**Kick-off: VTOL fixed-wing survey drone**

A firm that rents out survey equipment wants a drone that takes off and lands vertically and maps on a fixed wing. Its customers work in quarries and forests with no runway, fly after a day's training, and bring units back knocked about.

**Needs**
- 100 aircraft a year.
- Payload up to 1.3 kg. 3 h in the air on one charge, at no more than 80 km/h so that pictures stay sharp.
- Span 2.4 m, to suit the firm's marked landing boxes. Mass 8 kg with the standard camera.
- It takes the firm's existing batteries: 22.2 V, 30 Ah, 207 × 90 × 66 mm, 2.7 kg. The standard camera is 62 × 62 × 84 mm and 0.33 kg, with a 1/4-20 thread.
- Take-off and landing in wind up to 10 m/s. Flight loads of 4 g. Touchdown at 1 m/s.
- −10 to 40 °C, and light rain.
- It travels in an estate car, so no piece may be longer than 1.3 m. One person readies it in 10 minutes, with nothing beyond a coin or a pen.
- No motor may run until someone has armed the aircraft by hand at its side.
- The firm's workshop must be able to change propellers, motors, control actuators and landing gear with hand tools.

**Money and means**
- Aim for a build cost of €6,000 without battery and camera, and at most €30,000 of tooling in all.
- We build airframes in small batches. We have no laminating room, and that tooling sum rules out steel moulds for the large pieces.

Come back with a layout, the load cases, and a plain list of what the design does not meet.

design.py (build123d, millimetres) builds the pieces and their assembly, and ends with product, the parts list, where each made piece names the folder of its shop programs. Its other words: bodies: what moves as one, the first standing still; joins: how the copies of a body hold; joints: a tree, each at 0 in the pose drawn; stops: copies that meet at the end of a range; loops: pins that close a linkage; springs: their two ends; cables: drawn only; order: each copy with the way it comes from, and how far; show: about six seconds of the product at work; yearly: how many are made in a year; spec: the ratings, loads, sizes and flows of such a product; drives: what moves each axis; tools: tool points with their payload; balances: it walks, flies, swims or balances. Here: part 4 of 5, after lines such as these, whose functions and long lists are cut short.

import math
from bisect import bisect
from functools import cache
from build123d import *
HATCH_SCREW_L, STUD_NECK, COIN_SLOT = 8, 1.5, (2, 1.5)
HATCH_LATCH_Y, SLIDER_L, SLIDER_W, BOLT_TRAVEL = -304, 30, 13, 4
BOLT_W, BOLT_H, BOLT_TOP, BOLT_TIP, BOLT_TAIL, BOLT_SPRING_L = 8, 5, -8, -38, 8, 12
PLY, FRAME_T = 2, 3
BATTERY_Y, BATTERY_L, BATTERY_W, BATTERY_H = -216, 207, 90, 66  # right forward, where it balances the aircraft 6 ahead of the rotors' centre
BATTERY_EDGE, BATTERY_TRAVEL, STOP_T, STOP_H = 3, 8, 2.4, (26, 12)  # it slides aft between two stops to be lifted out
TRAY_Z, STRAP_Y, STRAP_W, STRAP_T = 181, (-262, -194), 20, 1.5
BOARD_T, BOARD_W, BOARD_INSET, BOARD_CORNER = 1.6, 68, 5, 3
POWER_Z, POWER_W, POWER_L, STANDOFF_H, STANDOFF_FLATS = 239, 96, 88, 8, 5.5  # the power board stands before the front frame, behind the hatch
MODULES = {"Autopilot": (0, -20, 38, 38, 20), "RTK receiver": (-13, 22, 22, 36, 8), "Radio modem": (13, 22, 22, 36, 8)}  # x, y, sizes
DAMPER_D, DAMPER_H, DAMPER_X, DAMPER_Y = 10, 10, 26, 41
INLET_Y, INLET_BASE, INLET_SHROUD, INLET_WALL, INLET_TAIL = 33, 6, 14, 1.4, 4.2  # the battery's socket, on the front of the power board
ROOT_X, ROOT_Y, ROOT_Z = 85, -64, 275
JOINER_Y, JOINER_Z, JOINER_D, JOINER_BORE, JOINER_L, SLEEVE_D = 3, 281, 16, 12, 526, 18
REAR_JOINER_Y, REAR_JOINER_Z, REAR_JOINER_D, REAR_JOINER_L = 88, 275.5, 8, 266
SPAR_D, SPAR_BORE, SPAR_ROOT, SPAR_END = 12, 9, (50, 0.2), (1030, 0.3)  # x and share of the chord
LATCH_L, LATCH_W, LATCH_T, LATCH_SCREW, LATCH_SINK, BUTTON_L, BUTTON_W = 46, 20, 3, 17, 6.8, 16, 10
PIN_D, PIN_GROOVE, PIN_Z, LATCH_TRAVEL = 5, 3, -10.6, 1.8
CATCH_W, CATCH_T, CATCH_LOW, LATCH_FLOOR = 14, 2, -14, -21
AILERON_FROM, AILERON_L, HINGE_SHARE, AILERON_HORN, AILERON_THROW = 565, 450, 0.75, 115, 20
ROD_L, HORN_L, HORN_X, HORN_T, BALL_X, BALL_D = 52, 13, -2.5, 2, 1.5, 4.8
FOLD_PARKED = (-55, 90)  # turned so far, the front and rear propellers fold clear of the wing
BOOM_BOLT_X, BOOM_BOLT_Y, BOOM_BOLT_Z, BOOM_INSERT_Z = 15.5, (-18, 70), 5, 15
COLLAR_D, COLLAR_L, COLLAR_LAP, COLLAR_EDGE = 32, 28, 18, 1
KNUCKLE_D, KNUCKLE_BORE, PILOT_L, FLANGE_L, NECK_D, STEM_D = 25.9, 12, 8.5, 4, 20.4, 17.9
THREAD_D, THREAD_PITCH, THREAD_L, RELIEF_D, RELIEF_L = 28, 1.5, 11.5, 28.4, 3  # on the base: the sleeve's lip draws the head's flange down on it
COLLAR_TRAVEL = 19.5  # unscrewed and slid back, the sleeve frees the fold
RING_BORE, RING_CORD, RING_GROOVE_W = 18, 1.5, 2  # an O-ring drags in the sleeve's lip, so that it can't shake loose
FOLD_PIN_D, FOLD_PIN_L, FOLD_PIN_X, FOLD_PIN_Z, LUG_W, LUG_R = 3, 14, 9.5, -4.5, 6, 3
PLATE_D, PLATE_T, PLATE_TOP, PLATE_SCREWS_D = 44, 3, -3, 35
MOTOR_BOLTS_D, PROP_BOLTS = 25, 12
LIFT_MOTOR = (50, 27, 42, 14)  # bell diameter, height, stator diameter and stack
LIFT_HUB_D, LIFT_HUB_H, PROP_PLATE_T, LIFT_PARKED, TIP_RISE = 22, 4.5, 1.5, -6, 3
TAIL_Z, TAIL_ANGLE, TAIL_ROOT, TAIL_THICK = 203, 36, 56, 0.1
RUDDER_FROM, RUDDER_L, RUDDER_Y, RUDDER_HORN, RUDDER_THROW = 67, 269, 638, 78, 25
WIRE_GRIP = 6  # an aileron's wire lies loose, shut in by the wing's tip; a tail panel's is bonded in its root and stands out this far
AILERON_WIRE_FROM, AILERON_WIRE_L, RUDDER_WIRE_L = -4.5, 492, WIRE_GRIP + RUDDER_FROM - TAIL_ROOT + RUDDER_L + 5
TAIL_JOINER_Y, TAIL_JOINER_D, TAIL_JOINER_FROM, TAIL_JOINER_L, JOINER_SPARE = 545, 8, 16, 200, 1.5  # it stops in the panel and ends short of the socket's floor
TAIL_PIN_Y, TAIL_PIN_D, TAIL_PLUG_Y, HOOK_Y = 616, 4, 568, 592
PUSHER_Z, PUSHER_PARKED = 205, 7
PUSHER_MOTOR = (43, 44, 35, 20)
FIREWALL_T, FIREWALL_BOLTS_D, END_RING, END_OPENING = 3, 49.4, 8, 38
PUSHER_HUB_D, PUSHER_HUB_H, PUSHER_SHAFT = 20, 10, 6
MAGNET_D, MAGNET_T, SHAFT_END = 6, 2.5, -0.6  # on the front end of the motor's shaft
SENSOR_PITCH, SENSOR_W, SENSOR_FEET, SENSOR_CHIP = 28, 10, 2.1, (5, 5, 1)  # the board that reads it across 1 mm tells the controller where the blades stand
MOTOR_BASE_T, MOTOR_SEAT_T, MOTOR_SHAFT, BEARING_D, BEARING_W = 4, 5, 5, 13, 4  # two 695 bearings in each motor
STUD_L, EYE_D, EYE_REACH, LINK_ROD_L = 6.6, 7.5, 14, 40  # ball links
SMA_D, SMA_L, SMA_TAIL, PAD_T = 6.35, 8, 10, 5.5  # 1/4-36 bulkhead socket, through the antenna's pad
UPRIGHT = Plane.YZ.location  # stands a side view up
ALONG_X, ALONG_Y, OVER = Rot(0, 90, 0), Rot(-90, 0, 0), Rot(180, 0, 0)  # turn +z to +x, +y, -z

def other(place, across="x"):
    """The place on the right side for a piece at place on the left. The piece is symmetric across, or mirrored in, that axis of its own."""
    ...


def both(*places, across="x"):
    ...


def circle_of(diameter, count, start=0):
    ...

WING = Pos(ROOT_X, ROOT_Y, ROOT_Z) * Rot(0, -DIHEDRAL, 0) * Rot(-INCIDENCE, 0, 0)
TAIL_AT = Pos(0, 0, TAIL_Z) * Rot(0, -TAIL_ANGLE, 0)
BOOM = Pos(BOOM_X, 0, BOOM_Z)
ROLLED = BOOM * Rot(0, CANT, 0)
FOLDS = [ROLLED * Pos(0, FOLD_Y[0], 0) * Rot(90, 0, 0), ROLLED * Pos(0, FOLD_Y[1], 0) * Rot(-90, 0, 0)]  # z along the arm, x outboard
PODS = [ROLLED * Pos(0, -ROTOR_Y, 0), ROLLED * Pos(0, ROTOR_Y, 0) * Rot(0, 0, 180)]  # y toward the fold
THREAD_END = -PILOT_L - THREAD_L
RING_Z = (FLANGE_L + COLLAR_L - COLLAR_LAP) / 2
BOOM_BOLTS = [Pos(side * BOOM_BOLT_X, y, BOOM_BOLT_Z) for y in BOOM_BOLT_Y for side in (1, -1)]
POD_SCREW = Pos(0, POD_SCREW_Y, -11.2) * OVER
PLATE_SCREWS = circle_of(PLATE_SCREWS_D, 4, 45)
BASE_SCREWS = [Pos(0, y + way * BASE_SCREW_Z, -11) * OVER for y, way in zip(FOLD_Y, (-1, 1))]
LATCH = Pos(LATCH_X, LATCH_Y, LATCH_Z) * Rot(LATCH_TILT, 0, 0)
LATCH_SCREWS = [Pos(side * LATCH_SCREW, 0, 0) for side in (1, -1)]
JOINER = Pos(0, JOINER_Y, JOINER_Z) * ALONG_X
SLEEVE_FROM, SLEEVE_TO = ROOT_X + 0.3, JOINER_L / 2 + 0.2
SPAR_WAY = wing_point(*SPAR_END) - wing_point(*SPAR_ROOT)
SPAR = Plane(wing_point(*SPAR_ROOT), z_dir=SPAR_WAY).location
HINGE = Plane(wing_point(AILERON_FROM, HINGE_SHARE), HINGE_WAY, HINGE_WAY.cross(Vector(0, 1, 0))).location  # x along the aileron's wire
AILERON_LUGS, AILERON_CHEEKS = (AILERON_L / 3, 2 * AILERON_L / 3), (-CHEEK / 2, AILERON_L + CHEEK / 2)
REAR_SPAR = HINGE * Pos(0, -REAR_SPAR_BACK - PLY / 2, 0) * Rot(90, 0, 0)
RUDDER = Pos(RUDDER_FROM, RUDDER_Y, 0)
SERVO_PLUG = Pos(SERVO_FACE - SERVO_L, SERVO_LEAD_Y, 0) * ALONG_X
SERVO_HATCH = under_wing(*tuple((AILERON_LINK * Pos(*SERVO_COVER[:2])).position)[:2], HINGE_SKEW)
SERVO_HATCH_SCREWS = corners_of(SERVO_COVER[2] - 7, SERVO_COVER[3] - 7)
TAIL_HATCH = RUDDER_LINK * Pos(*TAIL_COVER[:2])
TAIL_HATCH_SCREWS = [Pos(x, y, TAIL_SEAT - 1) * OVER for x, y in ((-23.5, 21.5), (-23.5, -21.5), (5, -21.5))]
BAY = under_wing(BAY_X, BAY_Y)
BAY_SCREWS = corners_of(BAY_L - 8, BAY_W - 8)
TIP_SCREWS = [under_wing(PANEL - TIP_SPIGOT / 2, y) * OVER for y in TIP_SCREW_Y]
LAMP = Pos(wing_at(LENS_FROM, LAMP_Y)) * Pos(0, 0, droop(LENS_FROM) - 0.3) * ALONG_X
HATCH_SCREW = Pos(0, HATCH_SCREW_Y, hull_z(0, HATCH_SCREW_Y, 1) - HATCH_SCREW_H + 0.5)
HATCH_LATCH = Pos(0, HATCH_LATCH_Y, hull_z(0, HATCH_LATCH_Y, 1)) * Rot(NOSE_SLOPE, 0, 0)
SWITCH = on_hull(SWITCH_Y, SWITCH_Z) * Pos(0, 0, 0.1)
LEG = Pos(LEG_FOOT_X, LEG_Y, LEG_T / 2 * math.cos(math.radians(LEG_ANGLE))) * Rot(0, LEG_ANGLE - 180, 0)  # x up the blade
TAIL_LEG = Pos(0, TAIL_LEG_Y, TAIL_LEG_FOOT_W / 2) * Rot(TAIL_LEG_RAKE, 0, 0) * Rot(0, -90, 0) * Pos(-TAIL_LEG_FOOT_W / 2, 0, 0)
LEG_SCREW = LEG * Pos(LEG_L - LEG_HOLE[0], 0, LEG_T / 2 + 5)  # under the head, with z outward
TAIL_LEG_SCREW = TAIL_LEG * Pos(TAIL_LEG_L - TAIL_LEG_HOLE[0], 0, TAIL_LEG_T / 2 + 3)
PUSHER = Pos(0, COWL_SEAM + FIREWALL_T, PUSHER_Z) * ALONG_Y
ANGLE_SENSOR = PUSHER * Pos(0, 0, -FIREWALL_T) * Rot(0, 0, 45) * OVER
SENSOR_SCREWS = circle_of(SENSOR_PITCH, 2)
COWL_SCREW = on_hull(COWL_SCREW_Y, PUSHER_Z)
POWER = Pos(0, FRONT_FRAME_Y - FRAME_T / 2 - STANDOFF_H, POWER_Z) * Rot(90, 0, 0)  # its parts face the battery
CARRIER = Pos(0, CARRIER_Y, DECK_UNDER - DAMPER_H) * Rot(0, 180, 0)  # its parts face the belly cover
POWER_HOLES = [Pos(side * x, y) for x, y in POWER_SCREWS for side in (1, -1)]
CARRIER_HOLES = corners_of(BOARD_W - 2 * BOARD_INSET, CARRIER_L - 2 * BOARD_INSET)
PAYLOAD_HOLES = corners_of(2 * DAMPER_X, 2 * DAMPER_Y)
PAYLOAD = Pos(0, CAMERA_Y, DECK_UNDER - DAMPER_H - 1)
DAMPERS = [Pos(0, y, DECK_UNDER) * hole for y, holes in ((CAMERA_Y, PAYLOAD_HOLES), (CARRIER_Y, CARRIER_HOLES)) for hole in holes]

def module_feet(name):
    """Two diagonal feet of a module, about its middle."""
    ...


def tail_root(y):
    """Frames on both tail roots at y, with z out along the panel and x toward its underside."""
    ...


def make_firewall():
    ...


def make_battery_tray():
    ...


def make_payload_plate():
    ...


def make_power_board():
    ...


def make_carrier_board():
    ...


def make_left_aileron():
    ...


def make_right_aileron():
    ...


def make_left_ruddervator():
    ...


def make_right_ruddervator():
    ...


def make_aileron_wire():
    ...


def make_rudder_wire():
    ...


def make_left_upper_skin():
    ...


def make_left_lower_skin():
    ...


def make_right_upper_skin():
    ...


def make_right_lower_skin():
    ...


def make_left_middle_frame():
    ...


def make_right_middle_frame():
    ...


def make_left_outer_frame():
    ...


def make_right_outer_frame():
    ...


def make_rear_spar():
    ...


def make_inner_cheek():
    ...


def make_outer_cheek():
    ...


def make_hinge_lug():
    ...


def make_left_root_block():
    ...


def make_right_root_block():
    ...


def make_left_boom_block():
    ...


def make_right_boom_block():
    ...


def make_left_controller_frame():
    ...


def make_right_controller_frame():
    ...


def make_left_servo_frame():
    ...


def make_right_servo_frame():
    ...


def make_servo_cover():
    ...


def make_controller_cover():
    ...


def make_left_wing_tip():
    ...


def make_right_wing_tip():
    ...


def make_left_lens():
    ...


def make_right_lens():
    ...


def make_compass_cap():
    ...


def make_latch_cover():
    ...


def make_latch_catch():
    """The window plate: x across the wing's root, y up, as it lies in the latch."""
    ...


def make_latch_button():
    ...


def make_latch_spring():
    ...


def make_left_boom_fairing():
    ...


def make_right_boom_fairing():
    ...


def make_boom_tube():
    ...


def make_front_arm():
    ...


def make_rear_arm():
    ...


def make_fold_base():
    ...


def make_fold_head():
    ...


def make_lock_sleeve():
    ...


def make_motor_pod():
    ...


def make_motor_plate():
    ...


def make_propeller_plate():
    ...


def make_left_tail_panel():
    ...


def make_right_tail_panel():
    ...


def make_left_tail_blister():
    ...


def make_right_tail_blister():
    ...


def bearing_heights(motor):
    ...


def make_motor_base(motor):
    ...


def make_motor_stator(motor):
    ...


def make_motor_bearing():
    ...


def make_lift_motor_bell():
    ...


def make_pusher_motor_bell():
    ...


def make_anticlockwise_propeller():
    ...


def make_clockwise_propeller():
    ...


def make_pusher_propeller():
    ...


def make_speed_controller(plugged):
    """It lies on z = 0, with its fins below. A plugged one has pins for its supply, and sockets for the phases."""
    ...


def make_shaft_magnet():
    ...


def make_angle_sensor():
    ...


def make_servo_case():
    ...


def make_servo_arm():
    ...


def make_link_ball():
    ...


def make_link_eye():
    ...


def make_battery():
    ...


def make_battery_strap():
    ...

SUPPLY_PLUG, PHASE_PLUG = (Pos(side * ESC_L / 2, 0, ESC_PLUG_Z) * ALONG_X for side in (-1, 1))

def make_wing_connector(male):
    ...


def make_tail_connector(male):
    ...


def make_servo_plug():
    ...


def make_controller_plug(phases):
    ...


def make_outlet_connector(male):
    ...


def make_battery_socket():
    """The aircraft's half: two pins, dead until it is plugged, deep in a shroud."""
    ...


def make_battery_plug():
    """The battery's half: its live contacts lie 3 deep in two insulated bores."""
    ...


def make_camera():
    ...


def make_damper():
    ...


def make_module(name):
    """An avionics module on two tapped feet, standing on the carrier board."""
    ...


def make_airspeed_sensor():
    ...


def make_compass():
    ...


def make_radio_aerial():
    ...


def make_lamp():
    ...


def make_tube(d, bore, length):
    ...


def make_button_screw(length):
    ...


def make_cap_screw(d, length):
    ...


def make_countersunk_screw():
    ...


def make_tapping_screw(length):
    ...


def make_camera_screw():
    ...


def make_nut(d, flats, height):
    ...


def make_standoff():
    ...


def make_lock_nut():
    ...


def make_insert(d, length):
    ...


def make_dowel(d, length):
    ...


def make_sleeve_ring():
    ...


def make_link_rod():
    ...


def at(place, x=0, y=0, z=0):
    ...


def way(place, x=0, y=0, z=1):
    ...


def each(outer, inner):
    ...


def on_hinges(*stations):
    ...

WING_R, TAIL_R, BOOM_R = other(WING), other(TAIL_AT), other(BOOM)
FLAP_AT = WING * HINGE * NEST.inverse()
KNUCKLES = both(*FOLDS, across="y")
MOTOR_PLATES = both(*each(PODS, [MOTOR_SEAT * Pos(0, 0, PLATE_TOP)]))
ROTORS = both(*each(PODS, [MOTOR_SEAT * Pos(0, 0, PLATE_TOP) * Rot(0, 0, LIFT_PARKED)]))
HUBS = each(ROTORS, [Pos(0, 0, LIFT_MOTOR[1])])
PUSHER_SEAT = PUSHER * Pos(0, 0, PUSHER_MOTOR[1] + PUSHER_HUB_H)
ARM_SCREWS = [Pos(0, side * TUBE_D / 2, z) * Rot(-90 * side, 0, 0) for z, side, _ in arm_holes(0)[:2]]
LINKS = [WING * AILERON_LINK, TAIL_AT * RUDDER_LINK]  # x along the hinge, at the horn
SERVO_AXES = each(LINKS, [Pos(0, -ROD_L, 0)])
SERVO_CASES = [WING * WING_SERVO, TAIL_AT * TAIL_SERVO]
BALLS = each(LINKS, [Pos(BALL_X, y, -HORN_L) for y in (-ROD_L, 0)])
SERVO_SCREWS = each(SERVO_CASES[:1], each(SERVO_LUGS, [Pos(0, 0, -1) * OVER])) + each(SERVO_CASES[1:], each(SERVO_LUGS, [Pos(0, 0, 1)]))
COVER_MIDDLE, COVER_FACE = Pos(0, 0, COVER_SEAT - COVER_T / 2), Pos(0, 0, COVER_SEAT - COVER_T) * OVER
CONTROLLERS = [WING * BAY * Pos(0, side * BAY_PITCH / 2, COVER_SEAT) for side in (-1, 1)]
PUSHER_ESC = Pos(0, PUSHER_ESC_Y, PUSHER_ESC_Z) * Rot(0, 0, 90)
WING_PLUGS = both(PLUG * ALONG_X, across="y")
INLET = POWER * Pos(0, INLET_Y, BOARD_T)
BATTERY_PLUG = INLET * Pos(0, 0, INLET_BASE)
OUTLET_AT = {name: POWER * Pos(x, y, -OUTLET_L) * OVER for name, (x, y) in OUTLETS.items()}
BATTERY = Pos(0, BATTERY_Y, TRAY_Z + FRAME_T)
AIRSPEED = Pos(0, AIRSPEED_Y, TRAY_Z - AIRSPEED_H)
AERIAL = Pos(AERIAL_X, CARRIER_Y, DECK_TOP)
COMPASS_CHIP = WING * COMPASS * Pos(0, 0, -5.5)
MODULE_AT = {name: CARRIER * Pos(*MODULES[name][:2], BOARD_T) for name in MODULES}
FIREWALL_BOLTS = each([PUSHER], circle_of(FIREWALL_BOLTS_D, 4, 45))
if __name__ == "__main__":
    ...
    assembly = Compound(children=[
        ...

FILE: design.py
        Pos(0, BATTERY_Y, TRAY_Z) * make_battery_tray(),  # Battery tray-1
        BATTERY * make_battery(),  # Battery-1
        *[Pos(0, y, TRAY_Z + (FRAME_T + BATTERY_H) / 2) * make_battery_strap() for y in STRAP_Y],  # Battery strap
        INLET * make_battery_socket(),  # Battery socket-1
        BATTERY_PLUG * make_battery_plug(),  # Battery plug-1
        *[place * make_outlet_connector(False) for place in OUTLET_AT.values()],  # Outlet socket
        *[place * make_outlet_connector(True) for place in OUTLET_AT.values()],  # Outlet plug
        AIRSPEED * make_airspeed_sensor(),  # Airspeed sensor-1
        POWER * make_power_board(),  # Power board-1
        *[POWER * hole * Pos(0, 0, -STANDOFF_H) * make_standoff() for hole in POWER_HOLES],  # Standoff
        *[POWER * hole * Pos(0, 0, BOARD_T) * make_button_screw(5) for hole in POWER_HOLES],  # Standoff screw
        *[POWER * hole * Pos(0, 0, -STANDOFF_H - FRAME_T) * OVER * make_button_screw(6) for hole in POWER_HOLES],  # Frame screw
        *[place * make_damper() for place in DAMPERS],  # Damper
        *[place * Pos(0, 0, PLY) * make_button_screw(5) for place in DAMPERS],  # Damper screw
        PAYLOAD * make_payload_plate(),  # Payload plate-1
        *[PAYLOAD * hole * Pos(0, 0, -1) * OVER * make_button_screw(5) for hole in PAYLOAD_HOLES],  # Payload screw
        PAYLOAD * Pos(0, 0, -1) * make_camera(),  # Camera-1
        PAYLOAD * Pos(0, 0, 1) * make_camera_screw(),  # Camera screw-1
        CARRIER * make_carrier_board(),  # Carrier board-1
        *[CARRIER * hole * Pos(0, 0, BOARD_T) * make_button_screw(5) for hole in CARRIER_HOLES],  # Carrier screw
        MODULE_AT["Autopilot"] * make_module("Autopilot"),  # Autopilot-1
        MODULE_AT["RTK receiver"] * make_module("RTK receiver"),  # RTK receiver-1
        MODULE_AT["Radio modem"] * make_module("Radio modem"),  # Radio modem-1
        *[MODULE_AT[name] * foot * Pos(0, 0, -BOARD_T) * OVER * make_cap_screw(2.5, 6) for name in MODULES for foot in module_feet(name)],  # Module screw
        AERIAL * make_radio_aerial(),  # Radio aerial-1

        PUSHER * make_firewall(),  # Firewall-1
        *[place * make_button_screw(8) for place in FIREWALL_BOLTS],  # Firewall screw
        *[place * Pos(0, 0, -FIREWALL_T) * make_insert(3, 4) for place in FIREWALL_BOLTS],  # Firewall insert
        PUSHER * make_motor_base(PUSHER_MOTOR),  # Pusher motor base-1
        PUSHER * make_motor_stator(PUSHER_MOTOR),  # Pusher motor stator-1
        *[PUSHER * Pos(0, 0, z) * make_motor_bearing() for z in bearing_heights(PUSHER_MOTOR)],  # Pusher motor bearing
        PUSHER * make_pusher_motor_bell(),  # Pusher motor bell-1
        *[PUSHER * hole * Pos(0, 0, -FIREWALL_T) * OVER * make_button_screw(6) for hole in circle_of(MOTOR_BOLTS_D, 4)],  # Pusher screw
        PUSHER_SEAT * OVER * Rot(0, 0, PUSHER_PARKED) * make_pusher_propeller(),  # Pusher propeller-1
        PUSHER_SEAT * make_tube(12, 6.4, 1.6),  # Propeller washer-1
        PUSHER_SEAT * Pos(0, 0, 1.6) * make_lock_nut(),  # Propeller nut-1
        PUSHER_ESC * make_speed_controller(False),  # Pusher controller-1
        PUSHER * Pos(0, 0, SHAFT_END) * make_shaft_magnet(),  # Shaft magnet-1
        ANGLE_SENSOR * make_angle_sensor(),  # Angle sensor-1
        *[ANGLE_SENSOR * hole * Pos(0, 0, SENSOR_FEET + BOARD_T) * make_cap_screw(2.5, 8) for hole in SENSOR_SCREWS],  # Sensor screw

        WING * make_left_upper_skin(),  # Left upper skin-1
        WING_R * make_right_upper_skin(),  # Right upper skin-1
        WING * make_left_lower_skin(),  # Left lower skin-1
        WING_R * make_right_lower_skin(),  # Right lower skin-1
        WING * make_left_root_block(),  # Left root block-1
        WING_R * make_right_root_block(),  # Right root block-1
        WING * make_left_boom_block(),  # Left boom block-1
        WING_R * make_right_boom_block(),  # Right boom block-1
        WING * make_left_middle_frame(),  # Left middle frame-1
        WING_R * make_right_middle_frame(),  # Right middle frame-1
        WING * make_left_outer_frame(),  # Left outer frame-1
        WING_R * make_right_outer_frame(),  # Right outer frame-1
        WING * make_left_controller_frame(),  # Left controller frame-1
        WING_R * make_right_controller_frame(),  # Right controller frame-1
        WING * make_left_servo_frame(),  # Left servo frame-1
        WING_R * make_right_servo_frame(),  # Right servo frame-1
        WING * make_left_wing_tip(),  # Left wing tip-1
        WING_R * make_right_wing_tip(),  # Right wing tip-1
        *[place * make_tapping_screw(6.5) for place in both(*each([WING], TIP_SCREWS))],  # Tip screw
        WING * make_left_lens(),  # Left lens-1
        WING_R * make_right_lens(),  # Right lens-1
        WING * LAMP * make_lamp(),  # Left lamp-1
        other(WING * LAMP) * make_lamp(),  # Right lamp-1
        *[place * make_rear_spar() for place in both(WING * REAR_SPAR, across="z")],  # Rear spar
        *[place * make_inner_cheek() for place in on_hinges(AILERON_CHEEKS[0])],  # Inner cheek
        *[place * make_outer_cheek() for place in on_hinges(AILERON_CHEEKS[1])],  # Outer cheek
        *[place * make_hinge_lug() for place in on_hinges(*AILERON_LUGS)],  # Hinge lug
        FLAP_AT * make_left_aileron(),  # Left aileron-1
        other(FLAP_AT) * make_right_aileron(),  # Right aileron-1
        *[place * make_aileron_wire() for place in both(WING * HINGE * Pos(AILERON_WIRE_FROM, 0, 0) * ALONG_X)],  # Aileron wire
        *[place * make_tube(SPAR_D, SPAR_BORE, SPAR_WAY.length) for place in both(WING * SPAR)],  # Wing spar
        *[place * make_tube(SLEEVE_D, JOINER_D + 0.1, SLEEVE_TO - SLEEVE_FROM) for place in both(JOINER * Pos(0, 0, SLEEVE_FROM))],  # Joiner sleeve
        *[place * make_wing_connector(True) for place in WING_PLUGS],  # Wing plug
        *[place * make_latch_cover() for place in both(LATCH)],  # Latch cover
        *[place * make_latch_button() for place in both(LATCH)],  # Latch button
        *[place * make_latch_catch() for place in both(LATCH * UPRIGHT, across="z")],  # Latch catch
        *[place * make_latch_spring() for place in both(LATCH * Pos(0, 0, LATCH_FLOOR))],  # Latch spring
        *[place * make_countersunk_screw() for place in both(*each([LATCH], LATCH_SCREWS))],  # Latch screw
        *[place * make_insert(3, 3) for place in both(*each([LATCH * Pos(0, 0, -LATCH_T)], LATCH_SCREWS))],  # Latch insert
        WING * make_compass_cap(),  # Compass cap-1
        COMPASS_CHIP * make_compass(),  # Compass-1
        *[place * make_controller_cover() for place in both(WING * BAY * COVER_MIDDLE)],  # Controller cover
        *[place * make_speed_controller(True) for place in both(*CONTROLLERS, across="y")],  # Lift controller
        *[place * make_controller_plug(False) for place in both(*each(CONTROLLERS, [SUPPLY_PLUG]), across="y")],  # Supply plug
        *[place * make_controller_plug(True) for place in both(*each(CONTROLLERS, [PHASE_PLUG]), across="y")],  # Phase plug
        *[place * make_tapping_screw(6.5) for place in both(*each([WING * BAY * COVER_FACE], BAY_SCREWS))],  # Controller cover screw
        *[place * make_servo_cover() for place in both(WING * SERVO_HATCH * COVER_MIDDLE, across="z")],  # Servo cover
        *[place * make_tapping_screw(6.5) for place in both(*each([WING * SERVO_HATCH * COVER_FACE], SERVO_HATCH_SCREWS))],  # Servo cover screw

        TAIL_AT * make_left_tail_panel(),  # Left tail panel-1
        TAIL_R * make_right_tail_panel(),  # Right tail panel-1
        TAIL_AT * RUDDER * make_left_ruddervator(),  # Left ruddervator-1
        other(TAIL_AT * RUDDER) * make_right_ruddervator(),  # Right ruddervator-1
        TAIL_AT * make_left_tail_blister(),  # Left tail blister-1
        TAIL_R * make_right_tail_blister(),  # Right tail blister-1
        *[place * make_tapping_screw(6.5) for place in both(*each([TAIL_AT * TAIL_HATCH], TAIL_HATCH_SCREWS))],  # Blister screw
        *[place * Pos(0, 0, -WIRE_GRIP) * make_rudder_wire() for place in tail_root(RUDDER_Y)],  # Rudder wire
        *[place * Pos(0, 0, TAIL_JOINER_FROM - TAIL_ROOT) * make_tube(TAIL_JOINER_D, TAIL_JOINER_D - 2, TAIL_JOINER_L) for place in tail_root(TAIL_JOINER_Y)],  # Tail joiner
        *[place * Pos(0, 0, -10) * make_dowel(TAIL_PIN_D, 20) for place in tail_root(TAIL_PIN_Y)],  # Tail pin
        *[place * make_tail_connector(True) for place in tail_root(TAIL_PLUG_Y)],  # Tail plug

        *[place * make_servo_case() for place in both(*SERVO_CASES, across="z")],  # Servo case
        *[place * make_servo_plug() for place in both(*each(SERVO_CASES, [SERVO_PLUG]))],  # Servo plug
        *[place * make_servo_arm() for place in both(*SERVO_AXES, across="y")],  # Servo arm
        *[place * make_tapping_screw(6.5) for place in both(*SERVO_SCREWS)],  # Servo screw
        *[place * make_link_ball() for place in both(*each(BALLS, [ALONG_X]))],  # Link ball
        *[place * make_link_eye() for place in both(*[ball * ALONG_X * Rot(0, 0, 180 * k) for k, ball in enumerate(BALLS)])],  # Link eye
        *[place * make_nut(2, 4, 1.6) for place in both(*each(BALLS, [ALONG_X * Pos(0, 0, HORN_X - HORN_T - BALL_X) * OVER]))],  # Link nut
        *[place * make_link_rod() for place in both(*each(BALLS[1::2], [Pos(0, (LINK_ROD_L - ROD_L) / 2, 0) * ALONG_Y]))],  # Link rod

        BOOM * make_left_boom_fairing(),  # Left boom fairing-1
        BOOM_R * make_right_boom_fairing(),  # Right boom fairing-1
        *[place * OVER * make_cap_screw(4, 16) for place in both(*each([BOOM], BOOM_BOLTS))],  # Boom bolt
        *[place * OVER * make_insert(4, 6) for place in both(*each([BOOM * Pos(0, 0, BOOM_INSERT_Z - BOOM_BOLT_Z)], BOOM_BOLTS))],  # Boom insert
        *[place * make_boom_tube() for place in both(ROLLED)],  # Boom tube
        *[place * make_fold_base() for place in KNUCKLES],  # Fold base
        *[place * make_button_screw(5) for place in both(*each([ROLLED], BASE_SCREWS))],  # Base screw
        *[place * make_fold_head() for place in KNUCKLES],  # Fold head
        *[place * Pos(FOLD_PIN_X, -FOLD_PIN_L / 2, FOLD_PIN_Z) * ALONG_Y * make_dowel(FOLD_PIN_D, FOLD_PIN_L) for place in KNUCKLES],  # Fold pin
        *[place * Pos(0, 0, RING_Z) * make_sleeve_ring() for place in KNUCKLES],  # Sleeve ring
        *[place * make_lock_sleeve() for place in KNUCKLES],  # Lock sleeve
        *[place * make_front_arm() for place in both(FOLDS[0])],  # Front arm
        *[place * make_rear_arm() for place in both(FOLDS[1])],  # Rear arm
        *[place * make_cap_screw(3, 4) for place in both(*each(FOLDS, ARM_SCREWS))],  # Arm screw
        *[place * make_motor_pod() for place in both(*PODS)],  # Motor pod
        *[place * POD_SCREW * make_tapping_screw(4.5) for place in both(*PODS)],  # Pod screw
        *[place * make_motor_plate() for place in MOTOR_PLATES],  # Motor plate
        *[place * Pos(0, 0, -PLATE_T - 3) * OVER * make_button_screw(6) for place in each(MOTOR_PLATES, PLATE_SCREWS)],  # Plate screw
        *[place * Pos(0, 0, -PLATE_T) * OVER * make_button_screw(6) for place in each(MOTOR_PLATES, circle_of(MOTOR_BOLTS_D, 4))],  # Motor screw
        *[place * make_motor_base(LIFT_MOTOR) for place in MOTOR_PLATES],  # Lift motor base
        *[place * make_motor_stator(LIFT_MOTOR) for place in MOTOR_PLATES],  # Lift motor stator
        *[place * Pos(0, 0, z) * make_motor_bearing() for place in MOTOR_PLATES for z in bearing_heights(LIFT_MOTOR)],  # Lift motor bearing
        *[place * make_lift_motor_bell() for place in ROTORS],  # Lift motor bell
        *[place * make_anticlockwise_propeller() for place in HUBS[::3]],  # Anticlockwise propeller
        *[place * make_clockwise_propeller() for place in HUBS[1:3]],  # Clockwise propeller
        *[place * Pos(0, 0, LIFT_HUB_H) * make_propeller_plate() for place in HUBS],  # Propeller plate
        *[place * Pos(0, 0, LIFT_HUB_H + PROP_PLATE_T) * make_button_screw(10) for place in each(HUBS, circle_of(PROP_BOLTS, 2))],  # Propeller screw
    ])


# ---------------------------------------------------------------- pieces

def made(material, finish, *names, **more):
    return {name: {"folder": name.lower().replace(" ", "_"), "material": material, "finish": finish, **more} for name in names}


def handed(*names):
    return [f"{side} {name}" for name in names for side in ("Left", "Right")]


def standard(code, *names, finish="stainless steel"):
    return {name: {"bought": code, "finish": finish} for name in names}


def unit(code, material, finish, grams, *threads):
    return {"bought": code, "material": material, "finish": finish, "grams": grams, **({"threads": list(threads)} if threads else {})}


def xyz(point):
    return [round(v, 4) for v in Vector(point)]


def thread(d, pitch, start, end, male=False):
    return {"male": male, "d": d, "pitch": pitch, "from": xyz(start), "to": xyz(end)}


def carbon(d, bore, length):
    return unit(f"carbon fibre tube {d} x {bore}, {length:.0f} long", "carbon fibre epoxy", "black plastic", round(math.pi / 4 * (d * d - bore * bore) * length * 0.00155, 1))


def module(name, code, finish, grams):
    return {name: unit(code, "circuit board in an ABS case", finish, grams, *(thread(2.5, 0.45, at(foot), at(foot, z=5)) for foot in module_feet(name)))}


LIFT_CODE = "brushless outrunner motor 4214, 380 KV, 25.2 V 40 A"
PUSHER_CODE = "brushless outrunner motor 3520, 420 KV, 25.2 V 45 A, M6 propeller shaft"
SERVO_CODE = "wing servo 30 x 30 x 10, steel gears, 6 V 1.5 A, 0.65 N m, with 3 pins for its lead"
LINK_CODE = "ball link M2, 4.8 mm ball on an M2 stud"
WING_PLUG_CODE = "connector 34 x 10, two 4 mm power contacts of 80 A and 9 signal pins, keyed"
BATTERY_PLUG_CODE = "anti-spark connector 32 x 15, two 8 mm contacts, 120 A, 250 A for seconds, keyed"
OUTLET_CODE = "connector 21 x 10, two 4.5 mm contacts, 90 A, keyed"
TAIL_PLUG_CODE = "servo connector, 3 pins at 2.54, 3 A, keyed"
MOTOR_THREADS = [thread(3, 0.5, at(hole), at(hole, z=MOTOR_BASE_T)) for hole in circle_of(MOTOR_BOLTS_D, 4)]

PIECES = {
    **made("PA12", "white paint", "Wing saddle", "Tail cone", "Cowl", "Hatch", "Belly cover", "Compass cap", "Motor pod",
           *handed("wing tip", "aileron", "tail panel", "ruddervator", "tail blister", "boom fairing")),
    **made("PA12", "white plastic", "Hatch frame", "Belly frame", "Nose cradle", "Keel strip", "Back strip", "Hatch bolt",
           *handed("root block", "boom block", "middle frame", "outer frame", "controller frame", "servo frame")),
    **made("PA12", "black paint", "Hatch slider", "Lens guard"),
    **made("PA12", "grey paint", "Latch button"),
    **made("ASA", "white paint", *handed("shell", "upper skin", "lower skin")),
    **made("resin", "#dc8480 plastic", "Left lens"),  # both lenses are tinted and clear
    **made("resin", "#7fa592 plastic", "Right lens"),
    **made("plywood", "birch", "Deck", "Side plate", "Front frame", "Rear frame", "Battery tray", "Rear spar", "Inner cheek", "Outer cheek"),
    **made("aluminium 7075-T6", "black anodised", "Front leg", "Tail leg", "Hatch screw"),
    **made("aluminium 6061-T6", "black anodised", "Fold base", threads=[thread(THREAD_D, THREAD_PITCH, (0, 0, -PILOT_L), (0, 0, THREAD_END), True)]),
    **made("aluminium 6061-T6", "black anodised", "Lock sleeve", threads=[thread(THREAD_D, THREAD_PITCH, (0, 0, -PILOT_L), (0, 0, -COLLAR_LAP))]),
    **made("aluminium 6061-T6", "black anodised", "Fold head", "Propeller plate"),
    **made("aluminium 6061-T6", "dark grey paint", "Latch cover"),
    **made("aluminium 6061-T6", "aluminium", "Firewall", "Payload plate", "Motor plate", "Boom tube", "Hinge lug"),
    **made("aluminium 6061-T6", "white paint", "Servo cover", "Controller cover", "Front arm", "Rear arm"),
    **made("stainless steel 304", "stainless steel", "Latch pin", "Latch catch", "Latch spring", "Bolt spring", "Aileron wire", "Rudder wire"),
    **made("FR4", "green plastic", "Power board", "Carrier board"),

    # Every screw and nut that runs in metal, and each latch pin, gets medium thread locker, which is not among the joins
    **standard("ISO7380 M3x5", "Standoff screw", "Damper screw", "Payload screw", "Carrier screw", "Base screw"),
    **standard("ISO7380 M3x6", "Belly screw", "Frame screw", "Pusher screw", "Plate screw", "Motor screw", "Tail leg screw"),
    **standard("ISO7380 M3x8", "Firewall screw"),
    **standard("ISO7380 M3x10", "Propeller screw", finish="blackened steel"),
    **standard("ISO4762 M2.5x6", "Module screw"),
    **standard("ISO4762 M2.5x8", "Sensor screw"),
    **standard("ISO4762 M3x4", "Arm screw", finish="blackened steel"),
    **standard("ISO4762 M4x10", "Leg screw"),
    **standard("ISO4762 M4x16", "Boom bolt"),
    **standard("ISO10642 M3x6", "Latch screw"),
    **standard("TAPPING 2.2x4.5", "Pod screw"),
    **standard("TAPPING 2.2x6.5", "Cowl screw", "Servo screw", "Controller cover screw", "Servo cover screw", "Blister screw", "Tip screw"),
    **standard("INSERT M3x3", "Latch insert", finish="brass"),
    **standard("INSERT M3x4", "Belly insert", "Firewall insert", finish="brass"),
    **standard("INSERT M4x6", "Hatch insert", "Pin insert", "Boom insert", finish="brass"),
    **standard("ISO2338 3x14", "Fold pin"),
    **standard(f"ORING {RING_BORE}x{RING_CORD}", "Sleeve ring", finish="black rubber"),
    **standard("ISO2338 4x20", "Tail pin"),
    **standard("ISO4032 M2", "Link nut"),
    **standard("ROD M2x40", "Link rod"),
    **standard("ISO7089 M6", "Propeller washer"),
    **standard("ISO7040 M6", "Propeller nut"),
    **standard("LED 5", "Left lamp", finish="red plastic"),
    **standard("LED 5", "Right lamp", finish="green plastic"),
    "Standoff": unit("hexagon standoff M3 x 8, female-female, 5.5 across flats, brass", "brass", "brass", 1.41,
                     *(thread(3, 0.5, (0, 0, z), (0, 0, STANDOFF_H / 2)) for z in (0, STANDOFF_H))),
    "Damper": unit("rubber buffer mount 10 x 10 M3, two tapped holes", "rubber between steel plates", "black rubber", 2,
                   thread(3, 0.5, (0, 0, 0), (0, 0, -4)), thread(3, 0.5, (0, 0, -DAMPER_H), (0, 0, 4 - DAMPER_H))),
    "Camera screw": unit("camera screw 1/4-20 x 7.5", "stainless steel", "stainless steel", 4, thread(6.35, 1.27, (0, 0, 0), (0, 0, -7.5), True)),
    "Hatch gasket": unit("self-adhesive foam sealing strip 5 x 2", "foam", "black rubber", 2),
    "Main joiner": carbon(JOINER_D, JOINER_BORE, JOINER_L),
    "Rear joiner": carbon(REAR_JOINER_D, REAR_JOINER_D - 2, REAR_JOINER_L),
    "Tail joiner": carbon(TAIL_JOINER_D, TAIL_JOINER_D - 2, TAIL_JOINER_L),
    "Wing spar": carbon(SPAR_D, SPAR_BORE, SPAR_WAY.length),
    "Joiner sleeve": carbon(SLEEVE_D, JOINER_D + 0.1, SLEEVE_TO - SLEEVE_FROM),

    "Lift motor base": unit(LIFT_CODE, "aluminium 7075", "black anodised", 18, *MOTOR_THREADS),
    "Lift motor stator": unit(LIFT_CODE, "copper on silicon steel", "copper", 74),
    "Lift motor bearing": unit(LIFT_CODE, "bearing steel", "steel", 2.3),
    "Lift motor bell": unit(LIFT_CODE, "aluminium and steel", "black anodised", 64,
                            *(thread(3, 0.5, at(hole, z=LIFT_MOTOR[1]), at(hole, z=LIFT_MOTOR[1] - MOTOR_SEAT_T + 0.3)) for hole in circle_of(PROP_BOLTS, 2))),
    "Pusher motor base": unit(PUSHER_CODE, "aluminium 7075", "black anodised", 18, *MOTOR_THREADS),
    "Pusher motor stator": unit(PUSHER_CODE, "copper on silicon steel", "copper", 105),
    "Pusher motor bearing": unit(PUSHER_CODE, "bearing steel", "steel", 2.3),
    "Pusher motor bell": unit(PUSHER_CODE, "aluminium and steel", "black anodised", 82,
                              thread(6, 1, (0, 0, PUSHER_MOTOR[1] + PUSHER_HUB_H - 2), (0, 0, PUSHER_MOTOR[1] + PUSHER_HUB_H + 10), True)),
    "Anticlockwise propeller": unit("propeller 16 x 5.4 inch, anticlockwise", "carbon fibre epoxy", "black plastic", 25),
    "Clockwise propeller": unit("propeller 16 x 5.4 inch, clockwise", "carbon fibre epoxy", "black plastic", 25),
    "Pusher propeller": unit("propeller 15 x 8 inch", "carbon-filled nylon", "black plastic", 35),
    "Lift controller": unit("brushless speed controller, 6 cells, 50 A, with plug-in leads", "circuit board on an aluminium sink", "black anodised", 28),
    "Pusher controller": unit("brushless speed controller, 6 cells, 60 A, with a current limit, and propeller parking by an angle sensor", "circuit board on an aluminium sink", "black anodised", 32),
    "Angle sensor": unit("on-axis magnetic angle sensor board, 12 bit, PWM output, 5 V", "FR4", "green plastic", 1.5),
    "Shaft magnet": unit("neodymium magnet 6 x 2.5, magnetised across", "neodymium", "steel", 0.5),
    "Servo case": unit(SERVO_CODE, "aluminium", "black anodised", 21),
    "Servo arm": unit(SERVO_CODE, "steel and aluminium", "aluminium", 2),
    "Link ball": unit(LINK_CODE, "steel", "steel", 0.6, thread(2, 0.4, (0, 0, HORN_X - BALL_X), (0, 0, -STUD_L - BALL_X), True)),
    "Link eye": unit(LINK_CODE, "PA6", "black plastic", 0.2, thread(2, 0.4, (0, EYE_REACH, 0), (0, 5, 0))),

    "Battery": unit("lithium-ion battery, 6 cells, 22.2 V 30 Ah, with protection board and thermistor", "lithium cells in shrink sleeve", "dark grey plastic", 2700),
    "Battery strap": {**unit("hook-and-loop strap 20 x 350", "webbing", "black fabric", 5), "flexible": True},
    "Battery socket": unit(f"{BATTERY_PLUG_CODE}, shrouded male half for a board", "PA6 and brass", "black plastic", 18),
    "Battery plug": unit(f"{BATTERY_PLUG_CODE}, female half for leads", "PA6 and brass", "black plastic", 18),
    "Outlet socket": unit(f"{OUTLET_CODE}, female half for a board", "PA6 and brass", "yellow plastic", 6),
    "Outlet plug": unit(f"{OUTLET_CODE}, male half for leads", "PA6 and brass", "yellow plastic", 6),
    "Supply plug": unit("connector 17 x 7, two 3.5 mm contacts of 60 A and a signal contact, keyed, female", "PA6 and brass", "yellow plastic", 3),
    "Phase plug": unit("connector 17 x 7, three 3.5 mm snap-in contacts of 60 A, keyed, male", "PA6 and brass", "yellow plastic", 4),
    "Servo plug": unit(f"{TAIL_PLUG_CODE}, female", "PA6 and brass", "black plastic", 0.3),
    "Wing socket": unit(f"{WING_PLUG_CODE}, socket", "PA6 and brass", "black plastic", 7),
    "Wing plug": unit(f"{WING_PLUG_CODE}, plug", "PA6 and brass", "black plastic", 7),
    "Tail socket": unit(f"{TAIL_PLUG_CODE}, socket", "PA6 and brass", "black plastic", 0.6),
    "Tail plug": unit(f"{TAIL_PLUG_CODE}, plug", "PA6 and brass", "black plastic", 0.6),
    "Camera": unit("mapping camera, 26 megapixels, 25 mm lens, 12 V 6 W", "aluminium and glass", "black anodised", 330, thread(6.35, 1.27, (0, 0, 0), (0, 0, -7))),
    "Camera window": unit("coated glass window 50 x 2", "glass", "clear", 10),
    **module("Autopilot", "autopilot module with two inertial units and a barometer, 5 V 2.5 W", "orange plastic", 35),
    **module("RTK receiver", "dual-antenna RTK receiver module, 5 V 1 W", "aluminium", 12),
    **module("Radio modem", "900 MHz radio modem module, 5 V 4 W", "blue plastic", 14),
    "Radio aerial": unit("self-adhesive 900 MHz dipole aerial 70 x 12", "FR4", "black plastic", 2),
    "Antenna": unit("helical GNSS antenna 28 x 58, SMA", "ASA", "black plastic", 19, thread(SMA_D, 0.706, (0, 0, 0), (0, 0, SMA_L + 1))),
    "Antenna socket": unit("SMA bulkhead socket, 1/4-36", "brass", "brass", 3.5, thread(SMA_D, 0.706, (0, 0, -1), (0, 0, SMA_L), True)),
    "Pitot probe": unit("pitot-static probe 9 x 93", "aluminium", "dark grey paint", 10),
    "Airspeed sensor": unit("differential pressure sensor module, 7 kPa, I2C, 5 V", "circuit board in an ABS case", "black plastic", 4),
    "Compass": unit("three-axis compass module, I2C, 5 V", "FR4", "green plastic", 0.6),
    "Safety switch": unit("lit push switch for an 8 mm hole, 3.3 V", "PA6", "black plastic", 2),
}


# ---------------------------------------------------------------- bodies, joins, joints and order

bodies, joins, joints, stops, loops, springs, drives, cables = {"fuselage": []}, [], [], [], [], [], [], []
UP, DOWN, AFT, FORE, LEFT = Vector(0, 0, 1), Vector(0, 0, -1), Vector(0, 1, 0), Vector(0, -1, 0), Vector(1, 0, 0)
SIDES, ENDS = ("left", "right"), ("front", "rear")


def named(name, count=1, lot=0):
    """The names of count copies; lot says which set of them."""
    return [f"{name}-{lot * count + k + 1}" for k in range(count)]


def one(name, lot=0):
    return f"{name}-{lot + 1}"


def sided(vector, side):
    return Vector(vector.X * (1 - 2 * side), vector.Y, vector.Z)


def put(copies, toward=None, travel=0, **more):
    step = {"put": [copies] if isinstance(copies, str) else copies, **more}
    return step if toward is None else {**step, "from": xyz(toward.normalized()), "travel": travel}


def group(name, *steps):
    return {"group": name, "steps": list(steps)}


def join(how, host, *copies):
    joins.extend([copy, host, how] for copy in copies)


def joint(name, kind, on, moves, point, axis, **more):
    joints.append({"name": name, "type": kind, "on": on, "moves": moves, "at": xyz(point), "axis": xyz(axis), **more})


def stop(name, value, *pair):
    stops.append({"joint": name, "at": value, "between": list(pair)})


def spring(copy, fixed, start, moving, end):
    springs.append({"copy": copy, "from": [fixed, xyz(start)], "to": [moving, xyz(end)]})


def motor_parts(name, lot=0):
    """The copies that stand still in a motor."""
    return [one(f"{name} motor base", lot), one(f"{name} motor stator", lot), *named(f"{name} motor bearing", 2, lot)]


def control_surface(side, end, on, surface, throw):
    """A servo, its link and the surface that they move. Gives the steps that fit the servo, and those that fit the link."""
    lot, name = 2 * side + end, f"{SIDES[side]} {surface}"
    along, below, aft = (sided(way(LINKS[end], *v), side) for v in ((1, 0, 0), (0, 0, -1), (0, 1, 0)))
    axis = along * (1 - 2 * side)
    case, arm, plug, rod = (one(piece, lot) for piece in ("Servo case", "Servo arm", "Servo plug", "Link rod"))
    balls, eyes, nuts, screws = (named(piece, 2, lot) for piece in ("Link ball", "Link eye", "Link nut", "Servo screw"))
    bodies[on] += [case, plug, *screws]
    join("glue", rod, *eyes)  # thread locker, once the rod's length is set
    bodies.update({f"{name} servo": [arm, balls[0], nuts[0]], f"{name} rod": [rod, *eyes], name: [one(name.capitalize()), balls[1], nuts[1]]})
    joint(f"{name} servo", "hinge", on, f"{name} servo", sided(at(SERVO_AXES[end]), side), axis, range=[-throw, throw])
    joint(f"{name} rod", "hinge", f"{name} servo", f"{name} rod", sided(at(BALLS[2 * end]), side), axis)  # both ends are ball joints, in a flat linkage
    joint(name, "hinge", on, name, sided(at(LINKS[end]), side), axis)
    loops.append({"between": [f"{name} rod", name], "at": xyz(sided(at(BALLS[2 * end + 1]), side)), "axis": xyz(axis)})
    drives.append({"joint": f"{name} servo", "by": [case, arm], "rated": 0.2, "peak": 0.6, "speed": 400, "brake": False})
    link = group(f"{name} link", put(rod), put([eyes[0], balls[0]], -aft, 12), put([eyes[1], balls[1]], aft, 12))
    servo = group(f"{name} servo", put([case, arm]), put(plug, -along, 8))
    return [servo, put(f"@{name} servo", below, 25), put(screws, below, 15)], [link, put(f"@{name} link", along, 5), put(nuts, -along, 4)]

def lift_arm(side, end):
    """A folding arm with its lock and its rotor. Gives the steps that build it onto the boom."""
    lot, name, wing = 2 * side + end, f"{ENDS[end]} {SIDES[side]}", f"{SIDES[side]} wing"
    fold, rotor = KNUCKLES[lot], ROTORS[lot]
    base, head, pin, sleeve, pod, plate, bell = (one(piece, lot) for piece in ("Fold base", "Fold head", "Fold pin", "Lock sleeve", "Motor pod", "Motor plate", "Lift motor bell"))
    tube, cross, drag = one(f"{ENDS[end].capitalize()} arm", side), named("Arm screw", 2, lot), one("Sleeve ring", lot)
    prop = ("Anticlockwise propeller-1", "Clockwise propeller-1", "Clockwise propeller-2", "Anticlockwise propeller-2")[lot]
    out, across, up, below = way(fold), way(fold, 0, 1, 0), way(rotor), sided(-way(ROLLED), side)
    bodies[wing] += [base, pin, one("Base screw", lot)]
    bodies[f"{name} arm"] = [head, drag, tube, *cross, pod, one("Pod screw", lot), plate, *named("Plate screw", 4, lot), *named("Motor screw", 4, lot), *motor_parts("Lift", lot)]
    bodies[f"{name} sleeve"] = [sleeve]
    bodies[f"{name} rotor"] = [bell, prop, one("Propeller plate", lot), *named("Propeller screw", 2, lot)]
    join("glue", one("Boom tube", side), base)
    join("press", base, pin)
    join("glue", tube, head, pod)
    undone = 360 * COLLAR_TRAVEL / THREAD_PITCH
    joint(f"{name} fold", "hinge", wing, f"{name} arm", at(fold, FOLD_PIN_X, 0, FOLD_PIN_Z), across, range=[0, 90], holds_by=[sleeve, base],
          after={f"{name} sleeve": undone, f"{name} rotor": FOLD_PARKED[end] * (1 - 2 * side)})
    joint(f"{name} sleeve", "screw", wing, f"{name} sleeve", at(fold), out, pitch=THREAD_PITCH, range=[0, undone], comes_out=True)  # off its thread it rides on the arm
    joint(f"{name} rotor", "hinge", f"{name} arm", f"{name} rotor", at(rotor), up)
    stop(f"{name} fold", 0, head, base)
    stop(f"{name} fold", 90, head, base)
    stop(f"{name} sleeve", 0, sleeve, head)
    stop(f"{name} sleeve", undone, sleeve, cross[1])
    drives.append({"joint": f"{name} rotor", "by": [one("Lift motor stator", lot), bell], "rated": 0.45, "peak": 0.9, "speed": 42000, "brake": False})
    top = below * (2 * end - 1)
    return [put(base, out, 40), put(one("Base screw", lot), below, 10), put(head, out, 12), put(pin, across, 25), put(drag, out, 65), put(sleeve, out, 75), put(tube, out, 45),
            put(cross[0], top, 8), put(cross[1], -top, 8), put(pod, out, 35), put(one("Pod screw", lot), below, 8),
            group(f"{name} motor", put([*motor_parts("Lift", lot), bell]), put(plate, -up, 10), put(named("Motor screw", 4, lot), -up, 10)),
            put(f"@{name} motor", up, 30), put(named("Plate screw", 4, lot), -up, 12),
            put(prop, up, 12), put(one("Propeller plate", lot), up, 8), put(named("Propeller screw", 2, lot), up, 14)]


def wing_steps(side):
    """A wing with its boom, built aside and slid onto the joiners."""
    name, own = f"{SIDES[side]} wing", lambda piece: f"{SIDES[side].capitalize()} {piece}-1"
    toward = lambda place, x=0, y=0, z=1: sided(way(place, x, y, z), side)
    root, block, middle, outer, tip, upper, lower, fairing = map(own, ("root block", "boom block", "middle frame", "outer frame", "wing tip", "upper skin", "lower skin", "boom fairing"))
    frames = [own("controller frame"), own("servo frame")]
    spar, sleeve, plug, wire, cover, button, catch, coil_, lid, hatch, boom = (one(piece, side) for piece in (
        "Wing spar", "Joiner sleeve", "Wing plug", "Aileron wire", "Latch cover", "Latch button", "Latch catch", "Latch spring", "Controller cover", "Servo cover", "Boom tube"))
    rear_spar, cheeks, lugs = one("Rear spar", side), [one("Inner cheek", side), one("Outer cheek", side)], named("Hinge lug", 2, side)
    latch_screws, latch_inserts, tip_screws, controllers, supplies, phases = (named(piece, 2, side) for piece in (
        "Latch screw", "Latch insert", "Tip screw", "Lift controller", "Supply plug", "Phase plug"))
    bolts, inserts, lid_screws, hatch_screws = (named(piece, 4, side) for piece in ("Boom bolt", "Boom insert", "Controller cover screw", "Servo cover screw"))
    bodies[name] = [lower, upper, root, block, middle, outer, *frames, rear_spar, *cheeks, *lugs, tip, *tip_screws, own("lens"), own("lamp"), spar, sleeve, plug, wire,
                    cover, coil_, *latch_screws, *latch_inserts, lid, *controllers, *supplies, *phases, *lid_screws, hatch, *hatch_screws, fairing, boom, *bolts, *inserts]
    bodies[f"{name} latch"] = [catch, button]
    for skin_ in (lower, upper):  # while they are bonded, the skins lie in pinned cradles that are routed like their forming tools
        join("glue", skin_, root, block, middle, outer, rear_spar)
    join("glue", lower, upper, *frames)
    join("glue", root, spar, sleeve, plug, block)  # plug and sleeve are bonded in a jig that copies the fuselage's root
    join("glue", middle, block, outer)
    join("glue", rear_spar, *cheeks, *lugs)
    join("glue", tip, own("lens"), own("lamp"))
    join("glue", lid, *controllers)  # by heat-conducting tape round their fins
    for controller, *plugs in zip(controllers, supplies, phases):
        join("press", controller, *plugs)
    join("glue", catch, button)
    join("glue", fairing, boom)
    join("press", root, *latch_inserts)  # all inserts are knurled and set hot
    join("press", block, *inserts)
    joint(name, "slide", "fuselage", name, sided(at(JOINER, z=ROOT_X), side), sided(LEFT, side), range=[0, JOINER_L / 2 - ROOT_X + 12], comes_out=True,
          after={f"{name} latch": LATCH_TRAVEL}, holds_by=[catch, one("Latch pin", side)])
    joint(f"{name} latch", "slide", name, f"{name} latch", sided(at(LATCH), side), -toward(LATCH), range=[0, LATCH_TRAVEL])
    stop(name, 0, root, "Wing saddle-1")
    stop(f"{name} latch", 0, catch, cover)
    stop(f"{name} latch", LATCH_TRAVEL, catch, root)
    spring(coil_, name, sided(at(LATCH, z=LATCH_FLOOR), side), f"{name} latch", sided(at(LATCH, z=CATCH_LOW), side))
    servo, link = control_surface(side, 0, name, "aileron", AILERON_THROW)
    span, up, press, out = toward(WING * SPAR), toward(WING), toward(LATCH), sided(LEFT, side)
    along, aft = toward(WING * HINGE, 1, 0, 0), toward(WING * HINGE, 0, 1, 0)
    steps = [
        put(root), put(latch_inserts, press, 10), put(plug, -out, 20), put(spar, span, 260), put(sleeve, -out, 190),
        group(f"{name} boom block", put(block), put(inserts, DOWN, 15)),
        put(f"@{name} boom block", span, 750), put(middle, span, 710), put(outer, span, 340),
        group(f"{name} hinge", put(rear_spar), put(lugs, aft, 6), put(cheeks[0], -along, 5), put(cheeks[1], along, 5)),
        group(f"{name} underside", put(lower), put(frames, up, 30)),
        put(f"@{name} underside", -up, 30), put(f"@{name} hinge", up, 30), put(upper, up, 30), put(own("aileron"), aft, 30), put(wire, along, 500),
        group(f"{name} tip", put(tip), put(own("lamp"), toward(WING * LAMP), 8), put(own("lens"), toward(WING * LAMP), 15)),
        put(f"@{name} tip", toward(WING, 1, 0, 0), 20), *(put(screw_, toward(WING * place), 10) for screw_, place in zip(tip_screws, TIP_SCREWS)),
        put(coil_, press, 25), put(catch, press, 20), put(button, press, 6), put(cover, press, 6), put(latch_screws, press, 10),
        *servo, put(hatch, -toward(WING * SERVO_HATCH), 15), put(hatch_screws, -toward(WING * SERVO_HATCH), 10), *link,
        group(f"{name} controllers", put(lid), put(controllers, toward(WING * BAY), 10), put(supplies, toward(WING * BAY, -1, 0, 0), 10), put(phases, toward(WING * BAY, 1, 0, 0), 10)),
        put(f"@{name} controllers", -toward(WING * BAY), 15), put(lid_screws, -toward(WING * BAY), 10),
        group(f"{SIDES[side]} boom", put(fairing), put(boom, AFT, 240), *lift_arm(side, 0), *lift_arm(side, 1)),
        put(f"@{SIDES[side]} boom", DOWN, 4), put(bolts, DOWN, 25)]
    if not side:
        bodies[name] += ["Compass cap-1", "Compass-1"]
        join("glue", "Compass cap-1", upper, "Compass-1")
        steps += [group("compass", put("Compass cap-1"), put("Compass-1", -up, 5)), put("@compass", up, 10)]
    return [group(name, *steps), put(f"@{name}", out, JOINER_L / 2 - ROOT_X + 12)]


def tail_steps(side):
    """A tail panel, built aside and pushed into its stub until the hook catches."""
    name, own = f"{SIDES[side]} tail", lambda piece: f"{SIDES[side].capitalize()} {piece}-1"
    out, below = sided(way(TAIL_AT, 1, 0, 0), side), sided(-way(TAIL_AT), side)
    wire, joiner, pin, plug = (one(piece, side) for piece in ("Rudder wire", "Tail joiner", "Tail pin", "Tail plug"))
    join("glue", own("tail panel"), joiner, pin, plug, wire)
    join("snap", "Tail cone-1", own("tail panel"))
    servo, link = control_surface(side, 1, "fuselage", "ruddervator", RUDDER_THROW)
    return [group(name, put(own("tail panel")), put(joiner, -out, 170), put([pin, plug], -out, 15), put(own("ruddervator"), AFT, 20), put(wire, -out, RUDDER_WIRE_L + 5),
                  *servo, *link, put(own("tail blister"), below, 20), put(named("Blister screw", 3, side), below, 10)),
            put(f"@{name}", out, 45)]


join("glue", "Left shell-1", "Right shell-1")
for half_ in ("Left shell-1", "Right shell-1"):
    join("glue", half_, "Wing saddle-1", "Hatch frame-1", "Belly frame-1", "Nose cradle-1", "Keel strip-1", "Back strip-1", "Tail cone-1", "Front frame-1", "Rear frame-1")
join("glue", "Wing saddle-1", "Hatch frame-1", "Front frame-1", "Rear frame-1", *named("Side plate", 2), "Main joiner-1", "Rear joiner-1", *named("Wing socket", 2))
for plate_ in named("Side plate", 2):
    join("glue", plate_, "Deck-1", "Front frame-1", "Rear frame-1", "Main joiner-1", "Rear joiner-1")
join("glue", "Nose cradle-1", "Pitot probe-1", "Battery tray-1")
join("glue", "Hatch frame-1", "Hatch gasket-1")
join("glue", "Tail cone-1", "Pusher controller-1", *named("Tail socket", 2))
join("glue", "Lens guard-1", "Belly cover-1", "Camera window-1")
join("solder", "Power board-1", "Battery socket-1", *named("Outlet socket", 3))
join("glue", "Pusher motor bell-1", "Shaft magnet-1")
join("glue", "Nose cradle-1", "Airspeed sensor-1")  # by double-sided tape, as are the aerial and the pusher's controller
join("glue", "Wing saddle-1", "Antenna socket-1")
join("glue", "Tail cone-1", "Antenna socket-2")
join("glue", "Deck-1", "Radio aerial-1")
join("glue", "Hatch bolt-1", "Hatch slider-1")
join("glue", "Left shell-1", "Safety switch-1")
join("press", "Wing saddle-1", *named("Pin insert", 2))  # knurled and set hot, as are the next three
join("press", "Belly frame-1", *named("Belly insert", 4))
join("press", "Hatch frame-1", "Hatch insert-1")
join("press", "Tail cone-1", *named("Firewall insert", 4))
join("press", "Battery socket-1", "Battery plug-1")  # like all plugs, pushed on by hand and held by springy contacts
for outlet in zip(named("Outlet socket", 3), named("Outlet plug", 3)):
    join("press", *outlet)
for held in ("Battery-1", "Battery tray-1"):
    join("tie", held, *named("Battery strap", 2))  # drawn tight and closed by hook and loop

bodies["pusher"] = ["Pusher motor bell-1", "Shaft magnet-1", "Pusher propeller-1", "Propeller washer-1", "Propeller nut-1"]
joint("pusher", "hinge", "fuselage", "pusher", at(PUSHER), FORE)  # upright, its blades clear level ground by just 15: it runs in flight only, and before a landing its controller turns it level by the angle sensor and holds it there
drives.append({"joint": "pusher", "by": ["Pusher motor stator-1", "Pusher motor bell-1"], "rated": 0.5, "peak": 0.9, "speed": 54000, "brake": False})

ALONG_BOLT = way(HATCH_LATCH, 0, 1, 0)
UNSCREWED = 360 * HATCH_SCREW_L / 0.7
bodies.update({"hatch": ["Hatch-1", "Bolt spring-1"], "hatch bolt": ["Hatch bolt-1", "Hatch slider-1"], "hatch screw": ["Hatch screw-1"]})
joint("hatch screw", "screw", "fuselage", "hatch screw", at(HATCH_SCREW), UP, pitch=0.7, range=[0, UNSCREWED], comes_out=True)
joint("hatch", "slide", "fuselage", "hatch", at(HATCH_SCREW), UP, range=[0, 70], comes_out=True, after={"hatch screw": UNSCREWED, "hatch bolt": BOLT_TRAVEL},
      holds_by=["Hatch bolt-1", "Hatch frame-1"])
joint("hatch bolt", "slide", "hatch", "hatch bolt", at(HATCH_LATCH), ALONG_BOLT, range=[0, BOLT_TRAVEL])
stop("hatch", 0, "Hatch-1", "Hatch frame-1")
stop("hatch screw", 0, "Hatch screw-1", "Hatch-1")
stop("hatch bolt", 0, "Hatch slider-1", "Hatch-1")
stop("hatch bolt", BOLT_TRAVEL, "Hatch slider-1", "Hatch-1")
spring("Bolt spring-1", "hatch", at(HATCH_LATCH, 0, BOLT_TAIL + BOLT_SPRING_L, BOLT_TOP - BOLT_H / 2), "hatch bolt", at(HATCH_LATCH, 0, BOLT_TAIL, BOLT_TOP - BOLT_H / 2))

ORDER = [
    put("Wing saddle-1"), put("Antenna socket-1", DOWN, 60), put("Antenna-1", UP, 12), put("Hatch frame-1", FORE, 20), put("Hatch insert-1", UP, 12),
    group("frame", put("Deck-1"), put(named("Damper", 8), DOWN, 10), put(named("Damper screw", 8), UP, 10), put("Radio aerial-1", UP, 10),
          group("front frame", put("Front frame-1"), put(named("Standoff", 4), FORE, 10), put(named("Frame screw", 4), AFT, 10)),
          put("Side plate-1", LEFT, 10), put("Side plate-2", -LEFT, 10), put("@front frame", FORE, 10), put("Rear frame-1", UP, 100)),
    put("@frame", DOWN, 70), put("Main joiner-1", LEFT, 360), put("Rear joiner-1", LEFT, 230),
    *(put(one(piece, side), sided(LEFT, side), 20) for side in (0, 1) for piece in ("Pin insert", "Latch pin", "Wing socket")),
    group("tail cone", put("Tail cone-1"), put(named("Firewall insert", 4), AFT, 10), put("Antenna socket-2", path=[[0, 0, -18], [0, -50, 0]]), put("Antenna-2", UP, 12),
          put("Pusher controller-1", path=[[0, 0, 20], [0, 80, 0]]), put("Tail leg-1", -way(TAIL_LEG, 1, 0, 0), 70), put("Tail leg screw-1", way(TAIL_LEG_SCREW), 45),
          *(put(one("Tail socket", side), sided(way(TAIL_AT, 1, 0, 0), side), 12) for side in (0, 1))),
    group("cradle", put("Nose cradle-1"), put("Battery tray-1", UP, 30)),
    put("Left shell-1", LEFT, 280), put("Safety switch-1", way(SWITCH), 15), put("@cradle", -LEFT, 90), put("Belly frame-1", -LEFT, 90), put("@tail cone", -LEFT, 70),
    put(["Keel strip-1", "Back strip-1"], -LEFT, 30), put("Right shell-1", -LEFT, 280),
    put(named("Belly insert", 4), DOWN, 12), put("Pitot probe-1", FORE, 70), put("Hatch gasket-1", UP, 60),
    *(put(one("Front leg", side), sided(-way(LEG, 1, 0, 0), side), 60) for side in (0, 1)),
    *(put(one("Leg screw", side), sided(way(LEG_SCREW), side), 45) for side in (0, 1)),
    put("Airspeed sensor-1", UP, 130),
    group("power", put("Power board-1"), put("Battery socket-1", FORE, 10), put(named("Outlet socket", 3), AFT, 10)),
    put("@power", path=[[0, -85, 0], [0, 0, 120]]), put(named("Standoff screw", 4), path=[[0, -85, 0], [0, 0, 120]]),
    put(named("Outlet plug", 3), path=[[0, 12, 0], [0, 0, -30], [0, 40, 0], [0, 0, -80]]),
    group("pusher drive", put([*motor_parts("Pusher"), "Pusher motor bell-1"]), put("Shaft magnet-1", FORE, 10), put("Firewall-1", FORE, 10), put(named("Pusher screw", 4), FORE, 10),
          put("Angle sensor-1", FORE, 10), put(named("Sensor screw", 2), FORE, 10)),
    put("@pusher drive", AFT, 20), put(named("Firewall screw", 4), AFT, 15), put("Cowl-1", AFT, 70),
    put("Cowl screw-1", way(COWL_SCREW), 10), put("Cowl screw-2", sided(way(COWL_SCREW), 1), 10),
    put("Pusher propeller-1", AFT, 25), put("Propeller washer-1", AFT, 12), put("Propeller nut-1", AFT, 12),
    group("avionics", put("Carrier board-1"), put([one(name) for name in MODULES], DOWN, 10), put(named("Module screw", 6), UP, 10)),
    put("@avionics", DOWN, 100), put(named("Carrier screw", 4), DOWN, 10),
    group("payload", put("Payload plate-1"), put("Camera-1", DOWN, 10), put("Camera screw-1", UP, 10)),
    put("@payload", DOWN, 100), put(named("Payload screw", 4), DOWN, 10),
    group("belly", put("Belly cover-1"), put("Lens guard-1", DOWN, 20), put("Camera window-1", UP, 25)),
    put("@belly", DOWN, 30), put(named("Belly screw", 4), DOWN, 10),
    *wing_steps(0), *wing_steps(1), *tail_steps(0), *tail_steps(1),
    put("Battery-1", path=[[0, BATTERY_TRAVEL, 0], [0, 0, 130]]), put(named("Battery strap", 2), in_place="threaded"), put("Battery plug-1", FORE, INLET_SHROUD + 2),
    group("hatch", put("Hatch-1"), put("Bolt spring-1", -ALONG_BOLT, 40), put("Hatch bolt-1", -ALONG_BOLT, 30), put("Hatch slider-1", way(HATCH_LATCH), 15)),
    put("@hatch", UP, 80), put("Hatch screw-1", UP, 12)]
